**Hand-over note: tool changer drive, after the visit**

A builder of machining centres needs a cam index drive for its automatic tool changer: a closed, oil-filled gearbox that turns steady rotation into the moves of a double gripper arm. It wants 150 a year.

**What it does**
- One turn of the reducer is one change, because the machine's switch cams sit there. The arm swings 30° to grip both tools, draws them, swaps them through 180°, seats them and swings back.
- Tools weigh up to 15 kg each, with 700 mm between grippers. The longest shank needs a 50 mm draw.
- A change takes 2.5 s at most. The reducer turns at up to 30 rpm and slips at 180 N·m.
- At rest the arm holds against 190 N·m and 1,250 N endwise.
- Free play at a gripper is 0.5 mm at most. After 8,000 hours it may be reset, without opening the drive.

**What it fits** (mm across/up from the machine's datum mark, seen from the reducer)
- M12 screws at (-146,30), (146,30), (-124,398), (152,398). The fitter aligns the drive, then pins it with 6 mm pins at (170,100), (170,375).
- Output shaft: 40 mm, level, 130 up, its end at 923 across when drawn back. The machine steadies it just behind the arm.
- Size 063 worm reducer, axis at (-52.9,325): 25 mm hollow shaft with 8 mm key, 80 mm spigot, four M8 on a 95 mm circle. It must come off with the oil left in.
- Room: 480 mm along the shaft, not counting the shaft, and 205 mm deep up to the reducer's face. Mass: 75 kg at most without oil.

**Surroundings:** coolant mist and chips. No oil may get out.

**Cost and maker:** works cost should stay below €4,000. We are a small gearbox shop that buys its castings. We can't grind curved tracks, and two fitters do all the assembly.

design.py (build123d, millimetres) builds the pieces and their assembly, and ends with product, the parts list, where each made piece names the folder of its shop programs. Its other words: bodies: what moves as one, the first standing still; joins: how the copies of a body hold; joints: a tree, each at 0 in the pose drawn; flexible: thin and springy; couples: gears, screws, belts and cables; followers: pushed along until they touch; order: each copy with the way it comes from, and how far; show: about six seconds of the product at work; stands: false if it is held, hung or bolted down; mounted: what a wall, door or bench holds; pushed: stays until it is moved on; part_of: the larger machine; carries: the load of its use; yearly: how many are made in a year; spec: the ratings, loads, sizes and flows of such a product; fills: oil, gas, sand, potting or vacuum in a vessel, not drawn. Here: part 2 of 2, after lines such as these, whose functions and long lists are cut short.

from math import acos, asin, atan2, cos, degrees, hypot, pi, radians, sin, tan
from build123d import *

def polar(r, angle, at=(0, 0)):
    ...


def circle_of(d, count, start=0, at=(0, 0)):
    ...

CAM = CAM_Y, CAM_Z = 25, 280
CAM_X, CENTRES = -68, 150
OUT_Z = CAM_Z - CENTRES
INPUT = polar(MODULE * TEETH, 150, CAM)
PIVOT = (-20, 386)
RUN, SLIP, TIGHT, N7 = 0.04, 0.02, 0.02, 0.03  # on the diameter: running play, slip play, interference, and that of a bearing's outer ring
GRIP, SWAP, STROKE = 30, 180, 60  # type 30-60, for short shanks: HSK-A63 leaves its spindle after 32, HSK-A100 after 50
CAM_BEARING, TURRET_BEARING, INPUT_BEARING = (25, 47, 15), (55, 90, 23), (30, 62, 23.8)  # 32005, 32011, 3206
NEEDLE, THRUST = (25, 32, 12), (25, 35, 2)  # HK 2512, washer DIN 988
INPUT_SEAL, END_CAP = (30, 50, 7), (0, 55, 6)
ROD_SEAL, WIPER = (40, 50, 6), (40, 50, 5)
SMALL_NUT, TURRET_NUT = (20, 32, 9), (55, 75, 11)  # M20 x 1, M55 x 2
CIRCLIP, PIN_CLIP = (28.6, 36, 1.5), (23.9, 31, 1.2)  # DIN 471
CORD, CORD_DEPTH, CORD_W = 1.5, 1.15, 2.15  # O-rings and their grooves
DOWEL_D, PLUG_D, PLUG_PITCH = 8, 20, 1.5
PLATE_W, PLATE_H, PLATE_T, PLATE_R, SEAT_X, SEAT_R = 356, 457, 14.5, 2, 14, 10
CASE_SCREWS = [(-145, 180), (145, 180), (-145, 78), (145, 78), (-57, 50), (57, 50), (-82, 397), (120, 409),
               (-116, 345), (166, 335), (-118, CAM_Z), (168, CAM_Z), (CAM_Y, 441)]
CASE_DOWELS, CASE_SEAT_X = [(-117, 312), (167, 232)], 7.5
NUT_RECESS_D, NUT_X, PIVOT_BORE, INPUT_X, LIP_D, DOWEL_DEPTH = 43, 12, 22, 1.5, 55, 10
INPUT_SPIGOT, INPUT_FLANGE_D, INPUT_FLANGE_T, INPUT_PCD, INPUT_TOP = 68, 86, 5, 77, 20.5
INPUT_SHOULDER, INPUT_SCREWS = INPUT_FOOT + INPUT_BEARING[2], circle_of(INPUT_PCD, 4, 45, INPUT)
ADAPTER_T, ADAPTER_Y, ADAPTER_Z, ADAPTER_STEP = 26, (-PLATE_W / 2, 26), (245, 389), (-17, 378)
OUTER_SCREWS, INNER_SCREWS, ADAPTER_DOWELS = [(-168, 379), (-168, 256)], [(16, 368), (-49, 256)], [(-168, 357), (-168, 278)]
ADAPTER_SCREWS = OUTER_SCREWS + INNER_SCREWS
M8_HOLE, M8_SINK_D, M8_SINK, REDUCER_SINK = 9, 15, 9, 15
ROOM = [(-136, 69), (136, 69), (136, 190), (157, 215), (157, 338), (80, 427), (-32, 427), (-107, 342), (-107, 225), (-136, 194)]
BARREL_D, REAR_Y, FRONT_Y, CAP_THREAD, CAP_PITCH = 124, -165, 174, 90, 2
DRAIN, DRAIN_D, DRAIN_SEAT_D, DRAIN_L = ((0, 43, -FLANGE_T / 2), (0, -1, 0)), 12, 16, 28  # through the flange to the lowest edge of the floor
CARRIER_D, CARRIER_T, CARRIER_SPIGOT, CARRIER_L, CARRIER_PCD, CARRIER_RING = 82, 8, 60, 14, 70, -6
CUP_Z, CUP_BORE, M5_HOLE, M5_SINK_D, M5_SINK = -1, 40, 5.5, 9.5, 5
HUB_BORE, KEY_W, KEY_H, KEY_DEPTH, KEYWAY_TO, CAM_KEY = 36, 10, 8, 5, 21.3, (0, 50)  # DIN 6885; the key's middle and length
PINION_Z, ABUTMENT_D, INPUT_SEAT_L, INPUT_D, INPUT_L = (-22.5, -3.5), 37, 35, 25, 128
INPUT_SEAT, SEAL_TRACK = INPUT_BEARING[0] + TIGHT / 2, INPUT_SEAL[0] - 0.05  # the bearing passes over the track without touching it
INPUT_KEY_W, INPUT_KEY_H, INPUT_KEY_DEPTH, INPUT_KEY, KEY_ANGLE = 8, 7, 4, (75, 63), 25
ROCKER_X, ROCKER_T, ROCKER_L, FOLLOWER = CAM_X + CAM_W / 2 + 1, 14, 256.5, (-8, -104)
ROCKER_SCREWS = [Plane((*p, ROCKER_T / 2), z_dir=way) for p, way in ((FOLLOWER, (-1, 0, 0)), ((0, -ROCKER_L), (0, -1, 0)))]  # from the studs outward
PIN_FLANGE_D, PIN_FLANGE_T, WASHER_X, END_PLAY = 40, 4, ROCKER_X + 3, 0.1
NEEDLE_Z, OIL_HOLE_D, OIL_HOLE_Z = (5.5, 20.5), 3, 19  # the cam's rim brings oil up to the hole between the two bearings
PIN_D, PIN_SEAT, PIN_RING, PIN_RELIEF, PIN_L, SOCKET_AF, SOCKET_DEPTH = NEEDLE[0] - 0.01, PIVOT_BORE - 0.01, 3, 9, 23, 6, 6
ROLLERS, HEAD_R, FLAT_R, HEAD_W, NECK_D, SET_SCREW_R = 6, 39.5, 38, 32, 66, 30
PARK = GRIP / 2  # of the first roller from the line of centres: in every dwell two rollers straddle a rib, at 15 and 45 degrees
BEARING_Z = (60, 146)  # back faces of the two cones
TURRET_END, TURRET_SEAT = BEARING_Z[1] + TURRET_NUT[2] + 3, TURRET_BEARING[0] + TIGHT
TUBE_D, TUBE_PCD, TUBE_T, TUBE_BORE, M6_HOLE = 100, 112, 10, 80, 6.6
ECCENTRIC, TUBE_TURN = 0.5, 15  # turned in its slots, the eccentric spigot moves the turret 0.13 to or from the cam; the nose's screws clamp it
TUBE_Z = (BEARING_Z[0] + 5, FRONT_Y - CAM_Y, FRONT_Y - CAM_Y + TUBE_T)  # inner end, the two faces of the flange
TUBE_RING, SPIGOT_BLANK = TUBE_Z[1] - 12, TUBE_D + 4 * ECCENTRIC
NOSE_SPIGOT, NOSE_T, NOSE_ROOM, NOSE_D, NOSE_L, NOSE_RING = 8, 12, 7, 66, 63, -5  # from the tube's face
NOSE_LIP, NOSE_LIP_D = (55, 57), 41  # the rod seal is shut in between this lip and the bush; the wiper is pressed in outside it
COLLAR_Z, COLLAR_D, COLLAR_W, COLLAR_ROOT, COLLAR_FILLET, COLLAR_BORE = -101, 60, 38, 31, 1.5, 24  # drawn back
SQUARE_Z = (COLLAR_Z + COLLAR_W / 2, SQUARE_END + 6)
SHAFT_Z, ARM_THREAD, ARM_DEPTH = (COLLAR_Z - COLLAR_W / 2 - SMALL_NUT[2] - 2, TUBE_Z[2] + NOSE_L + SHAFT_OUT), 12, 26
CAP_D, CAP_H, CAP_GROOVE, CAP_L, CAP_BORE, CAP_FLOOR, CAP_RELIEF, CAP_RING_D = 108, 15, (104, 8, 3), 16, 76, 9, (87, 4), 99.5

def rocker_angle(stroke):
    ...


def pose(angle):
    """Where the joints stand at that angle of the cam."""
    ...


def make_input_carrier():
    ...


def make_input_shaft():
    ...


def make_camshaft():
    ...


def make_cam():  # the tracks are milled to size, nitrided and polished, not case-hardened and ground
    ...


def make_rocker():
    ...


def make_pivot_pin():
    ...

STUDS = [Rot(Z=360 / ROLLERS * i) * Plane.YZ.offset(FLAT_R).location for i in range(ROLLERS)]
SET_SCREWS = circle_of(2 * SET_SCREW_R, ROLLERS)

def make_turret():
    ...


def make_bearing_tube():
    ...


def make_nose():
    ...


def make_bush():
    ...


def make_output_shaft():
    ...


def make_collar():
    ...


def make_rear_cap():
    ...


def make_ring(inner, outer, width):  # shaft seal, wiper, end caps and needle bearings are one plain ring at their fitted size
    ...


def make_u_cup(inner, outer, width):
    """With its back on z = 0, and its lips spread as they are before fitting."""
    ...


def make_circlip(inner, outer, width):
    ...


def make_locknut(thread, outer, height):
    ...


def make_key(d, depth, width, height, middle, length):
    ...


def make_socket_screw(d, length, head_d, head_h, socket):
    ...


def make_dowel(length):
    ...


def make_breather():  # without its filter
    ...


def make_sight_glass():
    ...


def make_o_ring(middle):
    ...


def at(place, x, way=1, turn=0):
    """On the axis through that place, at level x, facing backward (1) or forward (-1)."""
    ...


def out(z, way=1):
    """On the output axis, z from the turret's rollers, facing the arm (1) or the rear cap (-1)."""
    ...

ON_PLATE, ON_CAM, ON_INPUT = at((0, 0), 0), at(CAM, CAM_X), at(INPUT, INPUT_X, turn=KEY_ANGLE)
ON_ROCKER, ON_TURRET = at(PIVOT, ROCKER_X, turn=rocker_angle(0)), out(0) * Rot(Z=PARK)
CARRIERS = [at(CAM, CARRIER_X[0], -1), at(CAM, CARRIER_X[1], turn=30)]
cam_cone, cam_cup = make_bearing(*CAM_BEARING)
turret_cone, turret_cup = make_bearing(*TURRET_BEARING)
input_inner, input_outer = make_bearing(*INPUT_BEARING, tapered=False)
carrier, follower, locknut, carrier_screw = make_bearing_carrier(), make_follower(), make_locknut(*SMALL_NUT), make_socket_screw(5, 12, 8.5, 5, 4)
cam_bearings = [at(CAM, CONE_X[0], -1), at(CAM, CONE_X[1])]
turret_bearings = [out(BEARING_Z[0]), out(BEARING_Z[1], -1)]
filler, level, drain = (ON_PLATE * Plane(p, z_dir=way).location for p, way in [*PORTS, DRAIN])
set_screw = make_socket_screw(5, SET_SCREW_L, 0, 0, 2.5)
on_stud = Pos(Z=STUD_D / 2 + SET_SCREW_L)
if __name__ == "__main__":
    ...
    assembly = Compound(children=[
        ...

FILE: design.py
        at(INPUT, SEAT_X) * make_input_carrier(),  # Input carrier-1
        ON_INPUT * make_input_shaft(),  # Input shaft-1
        ON_CAM * make_camshaft(),  # Camshaft-1
        ON_CAM * make_cam(),  # Cam-1
        ON_ROCKER * make_rocker(),  # Rocker-1
        at(PIVOT, 0) * make_pivot_pin(),  # Pivot pin-1
        ON_TURRET * make_turret(),  # Turret-1
        out(0) * make_bearing_tube(),  # Bearing tube-1
        out(TUBE_Z[2]) * make_nose(),  # Nose-1
        out(TUBE_Z[2] + NOSE_ROOM) * make_bush(),  # Bush-1
        ON_TURRET * make_output_shaft(),  # Output shaft-1
        out(COLLAR_Z) * make_collar(),  # Collar-1
        out(REAR_Y - CAM_Y, -1) * make_rear_cap(),  # Rear cap-1
        *[ON_TURRET * place * follower for place in STUDS],  # Roller
        *[ON_ROCKER * Pos(p) * Rot(X=180) * follower for p in (FOLLOWER, (0, -ROCKER_L))],  # Roller
        *[place * cam_cone for place in cam_bearings],  # Cam bearing cone
        *[place * cam_cup for place in cam_bearings],  # Cam bearing cup
        *[place * turret_cone for place in turret_bearings],  # Turret bearing cone
        *[place * turret_cup for place in turret_bearings],  # Turret bearing cup
        ON_INPUT * input_inner,  # Input bearing inner-1
        ON_INPUT * input_outer,  # Input bearing outer-1
        *[at(PIVOT, ROCKER_X + z) * make_ring(PIN_D + SLIP, *NEEDLE[1:]) for z in NEEDLE_Z],  # Needle bearing
        at(PIVOT, WASHER_X) * make_ring(*THRUST),  # Thrust washer-1
        at(PIVOT, WASHER_X, -1) * make_circlip(*PIN_CLIP),  # Pivot circlip-1
        at(PIVOT, NUT_X) * locknut,  # Locknut-1
        out(COLLAR_Z - COLLAR_W / 2, -1) * locknut,  # Locknut-2
        out(BEARING_Z[1]) * make_locknut(*TURRET_NUT),  # Turret nut-1
        ON_INPUT * Pos(Z=INPUT_BEARING[2]) * make_circlip(*CIRCLIP),  # Circlip-1
        ON_INPUT * make_key(INPUT_D, INPUT_KEY_DEPTH, INPUT_KEY_W, INPUT_KEY_H, *INPUT_KEY),  # Input key-1
        ON_CAM * make_key(HUB_BORE, KEY_DEPTH, KEY_W, KEY_H, *CAM_KEY),  # Cam key-1
        at(INPUT, SEAT_X + INPUT_TOP, -1) * make_ring(SEAL_TRACK, *INPUT_SEAL[1:]),  # Input seal-1
        out(TUBE_Z[2] + NOSE_LIP[0], -1) * make_u_cup(*ROD_SEAL),  # Rod seal-1
        out(TUBE_Z[2] + NOSE_LIP[1]) * make_ring(*WIPER),  # Wiper-1
        *[place * Pos(Z=CARRIER_T - END_CAP[2]) * make_ring(*END_CAP) for place in CARRIERS],  # End cap
        *[place * Pos(Z=CARRIER_RING + CORD_W / 2) * make_o_ring(CARRIER_SPIGOT - CORD_DEPTH) for place in CARRIERS],  # Carrier O-ring
        at(INPUT, SEAT_X + CARRIER_RING + CORD_W / 2) * make_o_ring(INPUT_SPIGOT - CORD_DEPTH),  # Input O-ring-1
        at(PIVOT, PIN_RING + CORD_W / 2) * make_o_ring(PIVOT_BORE - CORD_DEPTH),  # Pivot O-ring-1
        out(REAR_Y - CAM_Y + CORD_DEPTH / 2) * make_o_ring(CAP_RING_D),  # Cap O-ring-1
        out(TUBE_RING + CORD_W / 2) * Pos(0, ECCENTRIC) * make_o_ring(TUBE_D - CORD_DEPTH),  # Tube O-ring-1
        out(TUBE_Z[2] + NOSE_RING + CORD_W / 2) * make_o_ring(TURRET_BEARING[1] - CORD_DEPTH),  # Nose O-ring-1
        *[at(p, CASE_SEAT_X) * make_socket_screw(6, 20, 10, 6, 5) for p in CASE_SCREWS],  # Case screw
        *[at(p, SEAT_X + ADAPTER_T - M8_SINK) * make_socket_screw(8, 25, 13, 8, 6) for p in ADAPTER_SCREWS],  # Adapter screw
        *[place * Pos(*p, CARRIER_T - M5_SINK) * carrier_screw for place in CARRIERS for p in circle_of(CARRIER_PCD, 6)],  # Carrier screw
        *[at(p, SEAT_X + INPUT_FLANGE_T) * carrier_screw for p in INPUT_SCREWS],  # Carrier screw
        *[out(TUBE_Z[2] + NOSE_T) * Pos(p) * make_socket_screw(6, 35, 10, 6, 5) for p in circle_of(TUBE_PCD, 6)],  # Nose screw
        *[ON_TURRET * Rot(X=180) * Pos(p) * on_stud * set_screw for p in SET_SCREWS],  # Set screw
        *[ON_ROCKER * place.location * on_stud * set_screw for place in ROCKER_SCREWS],  # Set screw
        *[at(p, SEAT_X - 1) * make_dowel(24) for p in CASE_DOWELS],  # Case dowel
        *[at(p, SEAT_X + ADAPTER_T - 2) * make_dowel(32) for p in ADAPTER_DOWELS],  # Adapter dowel
        drain * make_socket_screw(DRAIN_D, 10, 0, 0, 6),  # Oil plug-1
        filler * make_breather(),  # Breather-1
        level * make_sight_glass(),  # Sight glass-1
    ])


def copies(name, first, last):
    return [f"{name}-{i}" for i in range(first, last + 1)]


def made(name, material, finish, **more):
    return {name: {"folder": name.lower().replace(" ", "_"), "material": material, "finish": finish, **more}}


def thread(male, d, pitch, start, end):
    return {"male": male, "d": d, "pitch": pitch, "from": [0, 0, start], "to": [0, 0, end]}


def put(names, way, travel):
    return {"put": names if isinstance(names, list) else [names], "from": list(way), "travel": travel}


def group(name, first, *steps):
    return {"group": name, "steps": [{"put": [first]}, *steps]}


def carrier_steps(i, way, inward):
    return [group(f"carrier {i}", f"Bearing carrier-{i}", put(f"End cap-{i}", way, 15), put(f"Shim-{i}", inward, 20), put(f"Carrier O-ring-{i}", inward, 15)),
            put(f"@carrier {i}", way, 30), put(copies("Carrier screw", 6 * i - 5, 6 * i), way, 25)]


ROCKER_SWING = rocker_angle(STROKE) - rocker_angle(0)
BACK, FRONT, ARM, REAR = (1, 0, 0), (-1, 0, 0), (0, 1, 0), (0, -1, 0)
NITRILE = {"finish": "black rubber", "material": "rubber NBR"}

product = {
    "name": "Tool changer cam index drive",
    "yearly": 150,
    "part_of": "automatic tool changer of a machining centre",
    "stands": False,
    "mounted": ["Mounting plate-1"],
    "pieces": {
        **made("Housing", "aluminium A356", "aluminium",
               threads=[{"male": False, "d": CAP_THREAD, "pitch": CAP_PITCH, "from": [REAR_Y, OUT_Z, CAM_X], "to": [ROOM[0][0], OUT_Z, CAM_X]}]),
        **made("Mounting plate", "mild steel S235", "blackened steel"),
        **made("Adapter", "aluminium 6061-T6", "aluminium"),
        **made("Bearing carrier", "steel C45", "blackened steel"),
        **made("Input carrier", "steel C45", "blackened steel"),
        **made("Input shaft", "case-hardening steel 16MnCr5", "steel"),
        **made("Camshaft", "case-hardening steel 16MnCr5", "steel"),
        **made("Cam", "nitriding steel 31CrMoV9", "steel"),
        **made("Rocker", "steel C45", "steel"),
        **made("Pivot pin", "case-hardening steel 16MnCr5", "blackened steel", threads=[thread(True, SMALL_NUT[0], 1, PIN_RELIEF + 2, PIN_L)]),
        **made("Turret", "alloy steel 42CrMo4", "steel", threads=[thread(True, TURRET_NUT[0], 2, BEARING_Z[1] + 1, TURRET_END)]),
        **made("Bearing tube", "steel C45", "zinc steel"),
        **made("Nose", "aluminium 6061-T6", "aluminium"),
        **made("Bush", "bronze CuSn12", "bronze"),
        **made("Output shaft", "alloy steel 42CrMo4", "steel", threads=[thread(True, SMALL_NUT[0], 1, SHAFT_Z[0], SQUARE_Z[0] - COLLAR_W + 2)]),
        **made("Collar", "case-hardening steel 16MnCr5", "steel"),
        **made("Rear cap", "steel C45", "blackened steel", threads=[thread(True, CAP_THREAD, CAP_PITCH, -CAP_L, -CAP_RELIEF[1])]),
        **made("Shim", "steel DC01", "steel"),
        "Roller": {"bought": "needle roller follower for index cams 22 x 12, plain stud 12 x 13", "finish": "steel", "material": "bearing steel 100Cr6"},
        **{f"Cam bearing {ring}": {"bought": "tapered roller bearing 32005", "finish": "steel"} for ring in ("cone", "cup")},
        **{f"Turret bearing {ring}": {"bought": "tapered roller bearing 32011", "finish": "steel"} for ring in ("cone", "cup")},
        **{f"Input bearing {ring}": {"bought": "double-row angular contact ball bearing 3206", "finish": "steel"} for ring in ("inner", "outer")},
        "Needle bearing": {"bought": "drawn cup needle roller bearing HK 2512", "finish": "steel"},
        "Thrust washer": {"bought": "hardened support washer DIN 988 S 25x35x2", "finish": "steel"},
        "Locknut": {"bought": "self-locking slotted nut GUK M20x1", "finish": "zinc steel", "threads": [thread(False, SMALL_NUT[0], 1, 0, SMALL_NUT[2])]},
        "Turret nut": {"bought": "self-locking bearing nut M55x2, size KM 11", "finish": "zinc steel", "threads": [thread(False, TURRET_NUT[0], 2, 0, TURRET_NUT[2])]},
        "Circlip": {"bought": "circlip DIN 471 30 x 1.5", "finish": "blackened steel", "material": "spring steel", "flexible": True},
        "Pivot circlip": {"bought": "circlip DIN 471 25 x 1.2", "finish": "blackened steel", "material": "spring steel", "flexible": True},
        "Input key": {"bought": "parallel key DIN 6885 A 8x7x63", "finish": "steel"},
        "Cam key": {"bought": "parallel key DIN 6885 A 10x8x50", "finish": "steel"},
        "Input seal": {"bought": "radial shaft seal DIN 3760 30x50x7 NBR", **NITRILE},
        "Rod seal": {"bought": "U-cup rod seal for turning and sliding 40x50x6 NBR", **NITRILE},
        "Wiper": {"bought": "metal-cased wiper 40x50x5 NBR", **NITRILE},
        "End cap": {"bought": "sealing end cap VK 55x6 NBR", **NITRILE},
        "Carrier O-ring": {"bought": "ORING 57x1.5", **NITRILE},
        "Input O-ring": {"bought": "ORING 65x1.5", **NITRILE},
        "Pivot O-ring": {"bought": "ORING 19x1.5", **NITRILE},
        "Cap O-ring": {"bought": "ORING 98x1.5", **NITRILE},
        "Tube O-ring": {"bought": "ORING 97x1.5", **NITRILE},
        "Nose O-ring": {"bought": "ORING 87x1.5", **NITRILE},
        "Case screw": {"bought": "ISO4762 M6x20", "finish": "blackened steel"},
        "Adapter screw": {"bought": "ISO4762 M8x25", "finish": "blackened steel"},
        "Carrier screw": {"bought": "ISO4762 M5x12", "finish": "blackened steel"},
        "Nose screw": {"bought": "ISO4762 M6x35", "finish": "blackened steel"},
        "Set screw": {"bought": "ISO4026 M5x8", "finish": "blackened steel"},
        "Case dowel": {"bought": "pull dowel pin ISO 8735 8x24", "finish": "steel"},
        "Adapter dowel": {"bought": "pull dowel pin ISO 8735 8x32", "finish": "steel"},
        "Oil plug": {"bought": "socket plug DIN 906 M12x1.5", "finish": "blackened steel", "threads": [thread(True, DRAIN_D, PLUG_PITCH, 0, -10)]},
        "Breather": {"bought": "socket breather plug M20x1.5 with sintered filter", "finish": "blackened steel", "threads": [thread(True, PLUG_D, PLUG_PITCH, 0, -10)]},
        "Sight glass": {"bought": "oil sight glass M20x1.5 with sealing ring", "finish": "aluminium", "threads": [thread(True, PLUG_D, PLUG_PITCH, 0, -9)]},
    },
    "bodies": {
        "frame": ["Housing-1"],
        "input": ["Input shaft-1", "Input key-1", "Circlip-1", "Input bearing inner-1"],
        "camshaft": ["Camshaft-1", "Cam-1", "Cam key-1", *copies("Cam bearing cone", 1, 2)],
        "turret": ["Turret-1", "Turret nut-1", *copies("Roller", 1, 6), *copies("Set screw", 1, 6), *copies("Turret bearing cone", 1, 2)],
        "rocker": ["Rocker-1", *copies("Needle bearing", 1, 2), *copies("Roller", 7, 8), *copies("Set screw", 7, 8)],
        "output": ["Output shaft-1", "Collar-1", "Locknut-2"],
    },
    "joins": [[a, b, "press"] for a, b in [
        *((roller, "Turret-1") for roller in copies("Roller", 1, 6)), *((roller, "Rocker-1") for roller in copies("Roller", 7, 8)),
        *((cone, "Camshaft-1") for cone in copies("Cam bearing cone", 1, 2)), *((cone, "Turret-1") for cone in copies("Turret bearing cone", 1, 2)),
        *zip(copies("Cam bearing cup", 1, 2), copies("Bearing carrier", 1, 2)), *((cup, "Bearing tube-1") for cup in copies("Turret bearing cup", 1, 2)),
        *zip(copies("End cap", 1, 2), copies("Bearing carrier", 1, 2)), *((needle, "Rocker-1") for needle in copies("Needle bearing", 1, 2)),
        ("Cam-1", "Camshaft-1"), ("Input bearing inner-1", "Input shaft-1"), ("Bush-1", "Nose-1"), ("Wiper-1", "Nose-1"),
        ("Input seal-1", "Input carrier-1"), ("Input key-1", "Input shaft-1"),
        *((dowel, "Mounting plate-1") for dowel in copies("Case dowel", 1, 2) + copies("Adapter dowel", 1, 2))]],
    "joints": [
        {"name": "input", "type": "hinge", "on": "frame", "moves": "input", "at": [INPUT_X, *INPUT], "axis": FRONT},
        {"name": "cam", "type": "hinge", "on": "frame", "moves": "camshaft", "at": [CAM_X, *CAM], "axis": BACK},
        {"name": "swing", "type": "hinge", "on": "frame", "moves": "turret", "at": [CAM_X, CAM_Y, OUT_Z], "axis": ARM},
        {"name": "rocker", "type": "hinge", "on": "frame", "moves": "rocker", "at": [ROCKER_X, *PIVOT], "axis": BACK, "range": [0, ROCKER_SWING]},
        {"name": "stroke", "type": "slide", "on": "turret", "moves": "output", "at": [CAM_X, CAM_Y, OUT_Z], "axis": ARM, "range": [0, STROKE]},
    ],
    "couples": [{"follows": "cam", "drive": "input", "ratio": 1, "between": ["Camshaft-1", "Input shaft-1"]}],
    "followers": [  # closed tracks, which drive both ways and hold the ends of the ranges
        {"joint": "swing", "between": ["Roller-1", "Cam-1"], "pushed": True},  # all six rollers take their turn
        {"joint": "rocker", "between": ["Roller-7", "Cam-1"], "pushed": True},
        {"joint": "stroke", "between": ["Collar-1", "Roller-8"], "pushed": True},
    ],
    "order": [
        {"put": ["Housing-1"]},
        group("turret", "Turret-1", *(put(f"Roller-{i + 1}", (y, 0, x), 20) for i, (x, y) in enumerate(circle_of(2, ROLLERS, PARK))),
              put(copies("Set screw", 1, 6), REAR, 15), put(["Turret bearing cone-1", "Turret bearing cup-1"], ARM, 110)),
        {"put": ["@turret"], "path": [[0, -70, 0], [140, 0, 0]]},
        group("tube", "Bearing tube-1", put("Tube O-ring-1", REAR, 80)), put("@tube", ARM, 110),
        put(["Turret bearing cone-2", "Turret bearing cup-2"], ARM, 45), put("Turret nut-1", ARM, 20),
        put("Output shaft-1", ARM, 310), put("Collar-1", REAR, 120), put("Locknut-2", REAR, 85),
        group("nose", "Nose-1", put("Rod seal-1", REAR, 70), put("Bush-1", REAR, 70), put("Wiper-1", ARM, 15), put("Nose O-ring-1", REAR, 10)), put("@nose", ARM, 760),
        put(copies("Nose screw", 1, 6), ARM, 50),
        group("camshaft", "Camshaft-1", put("Cam key-1", ARM, 15), put("Cam-1", FRONT, 105), put(["Cam bearing cone-2", "Cam bearing cup-2"], BACK, 25)),
        {"put": ["@camshaft"], "path": [[17.5 * sin(radians(PARK)), 0, 17.5 * cos(radians(PARK))], [145, 0, 0]]},  # along the first roller's axis, hanging by its eye
        put(["Cam bearing cone-1", "Cam bearing cup-1"], FRONT, 35), *carrier_steps(1, FRONT, BACK),
        group("rocker", "Rocker-1", put("Needle bearing-1", FRONT, 25), put("Needle bearing-2", BACK, 20), put(["Roller-7", "Roller-8"], FRONT, 20),
              *(put(f"Set screw-{i}", (0, *polar(1, rocker_angle(0) + angle)), 15) for i, angle in ((7, 180), (8, 270))),
              put("Pivot pin-1", BACK, 40), put("Thrust washer-1", FRONT, 15), put("Pivot circlip-1", FRONT, 10), put("Pivot O-ring-1", BACK, 25)),
        put("@rocker", BACK, 80),
        group("plate", "Mounting plate-1", put(copies("Case dowel", 1, 2), BACK, 35), put("Input shaft-1", FRONT, 140),
              put(["Input bearing inner-1", "Input bearing outer-1"], BACK, 135), put("Circlip-1", BACK, 110),
              group("input carrier", "Input carrier-1", put("Input seal-1", BACK, 15), put("Input O-ring-1", FRONT, 15)), put("@input carrier", BACK, 135),
              put(copies("Carrier screw", 13, 16), BACK, 35), put("Input key-1", (0, *polar(1, KEY_ANGLE)), 15)),
        put("@plate", BACK, 50), put(copies("Case screw", 1, 13), BACK, 35), put("Locknut-1", BACK, 15), *carrier_steps(2, BACK, FRONT),
        put("Adapter-1", BACK, 125), put(copies("Adapter dowel", 1, 2), BACK, 45), put(copies("Adapter screw", 1, 4), BACK, 45),
        put("Cap O-ring-1", REAR, 10), put("Rear cap-1", REAR, 25), put("Oil plug-1", (0, 0, -1), 35), put("Sight glass-1", REAR, 20), put("Breather-1", (0, 0, 1), 25),
    ],
    "fills": [{"in": "Housing-1", "of": "mineral oil", "litres": 4.5}],  # to the sight glass
    "spec": {
        "size": [None, None, PLATE_H], "grams": 65000,
        "mates": [["Input shaft-1", "keyed shaft 25"], ["Adapter-1", "worm box 063 drive"], ["Output shaft-1", "locking shaft 40"]],
        # The output's 215 N m is static, held in a dwell. The worm box's limiter slips at 180 N m; swapping two 15 kg tools at 700 centres in a 2 s cycle takes 150.
        "loads": [{"joint": "swing", "newton_metres": 215}, {"joint": "input", "newton_metres": 180}, {"in": "Housing-1", "bar": 0.2},
                  {"on": "Output shaft-1", "newtons": 1400, "way": REAR, "at": [CAM_X, CAM_Y + SHAFT_Z[1], OUT_Z]}],
    },
    "carries": [{"on": ["Output shaft-1"], "newtons": 380}],  # the arm with two tools of 15 kg
    "show": [{"move": pose(angle), "seconds": 1 / 12, "steady": True} for angle in range(5, 361, 5)],
}
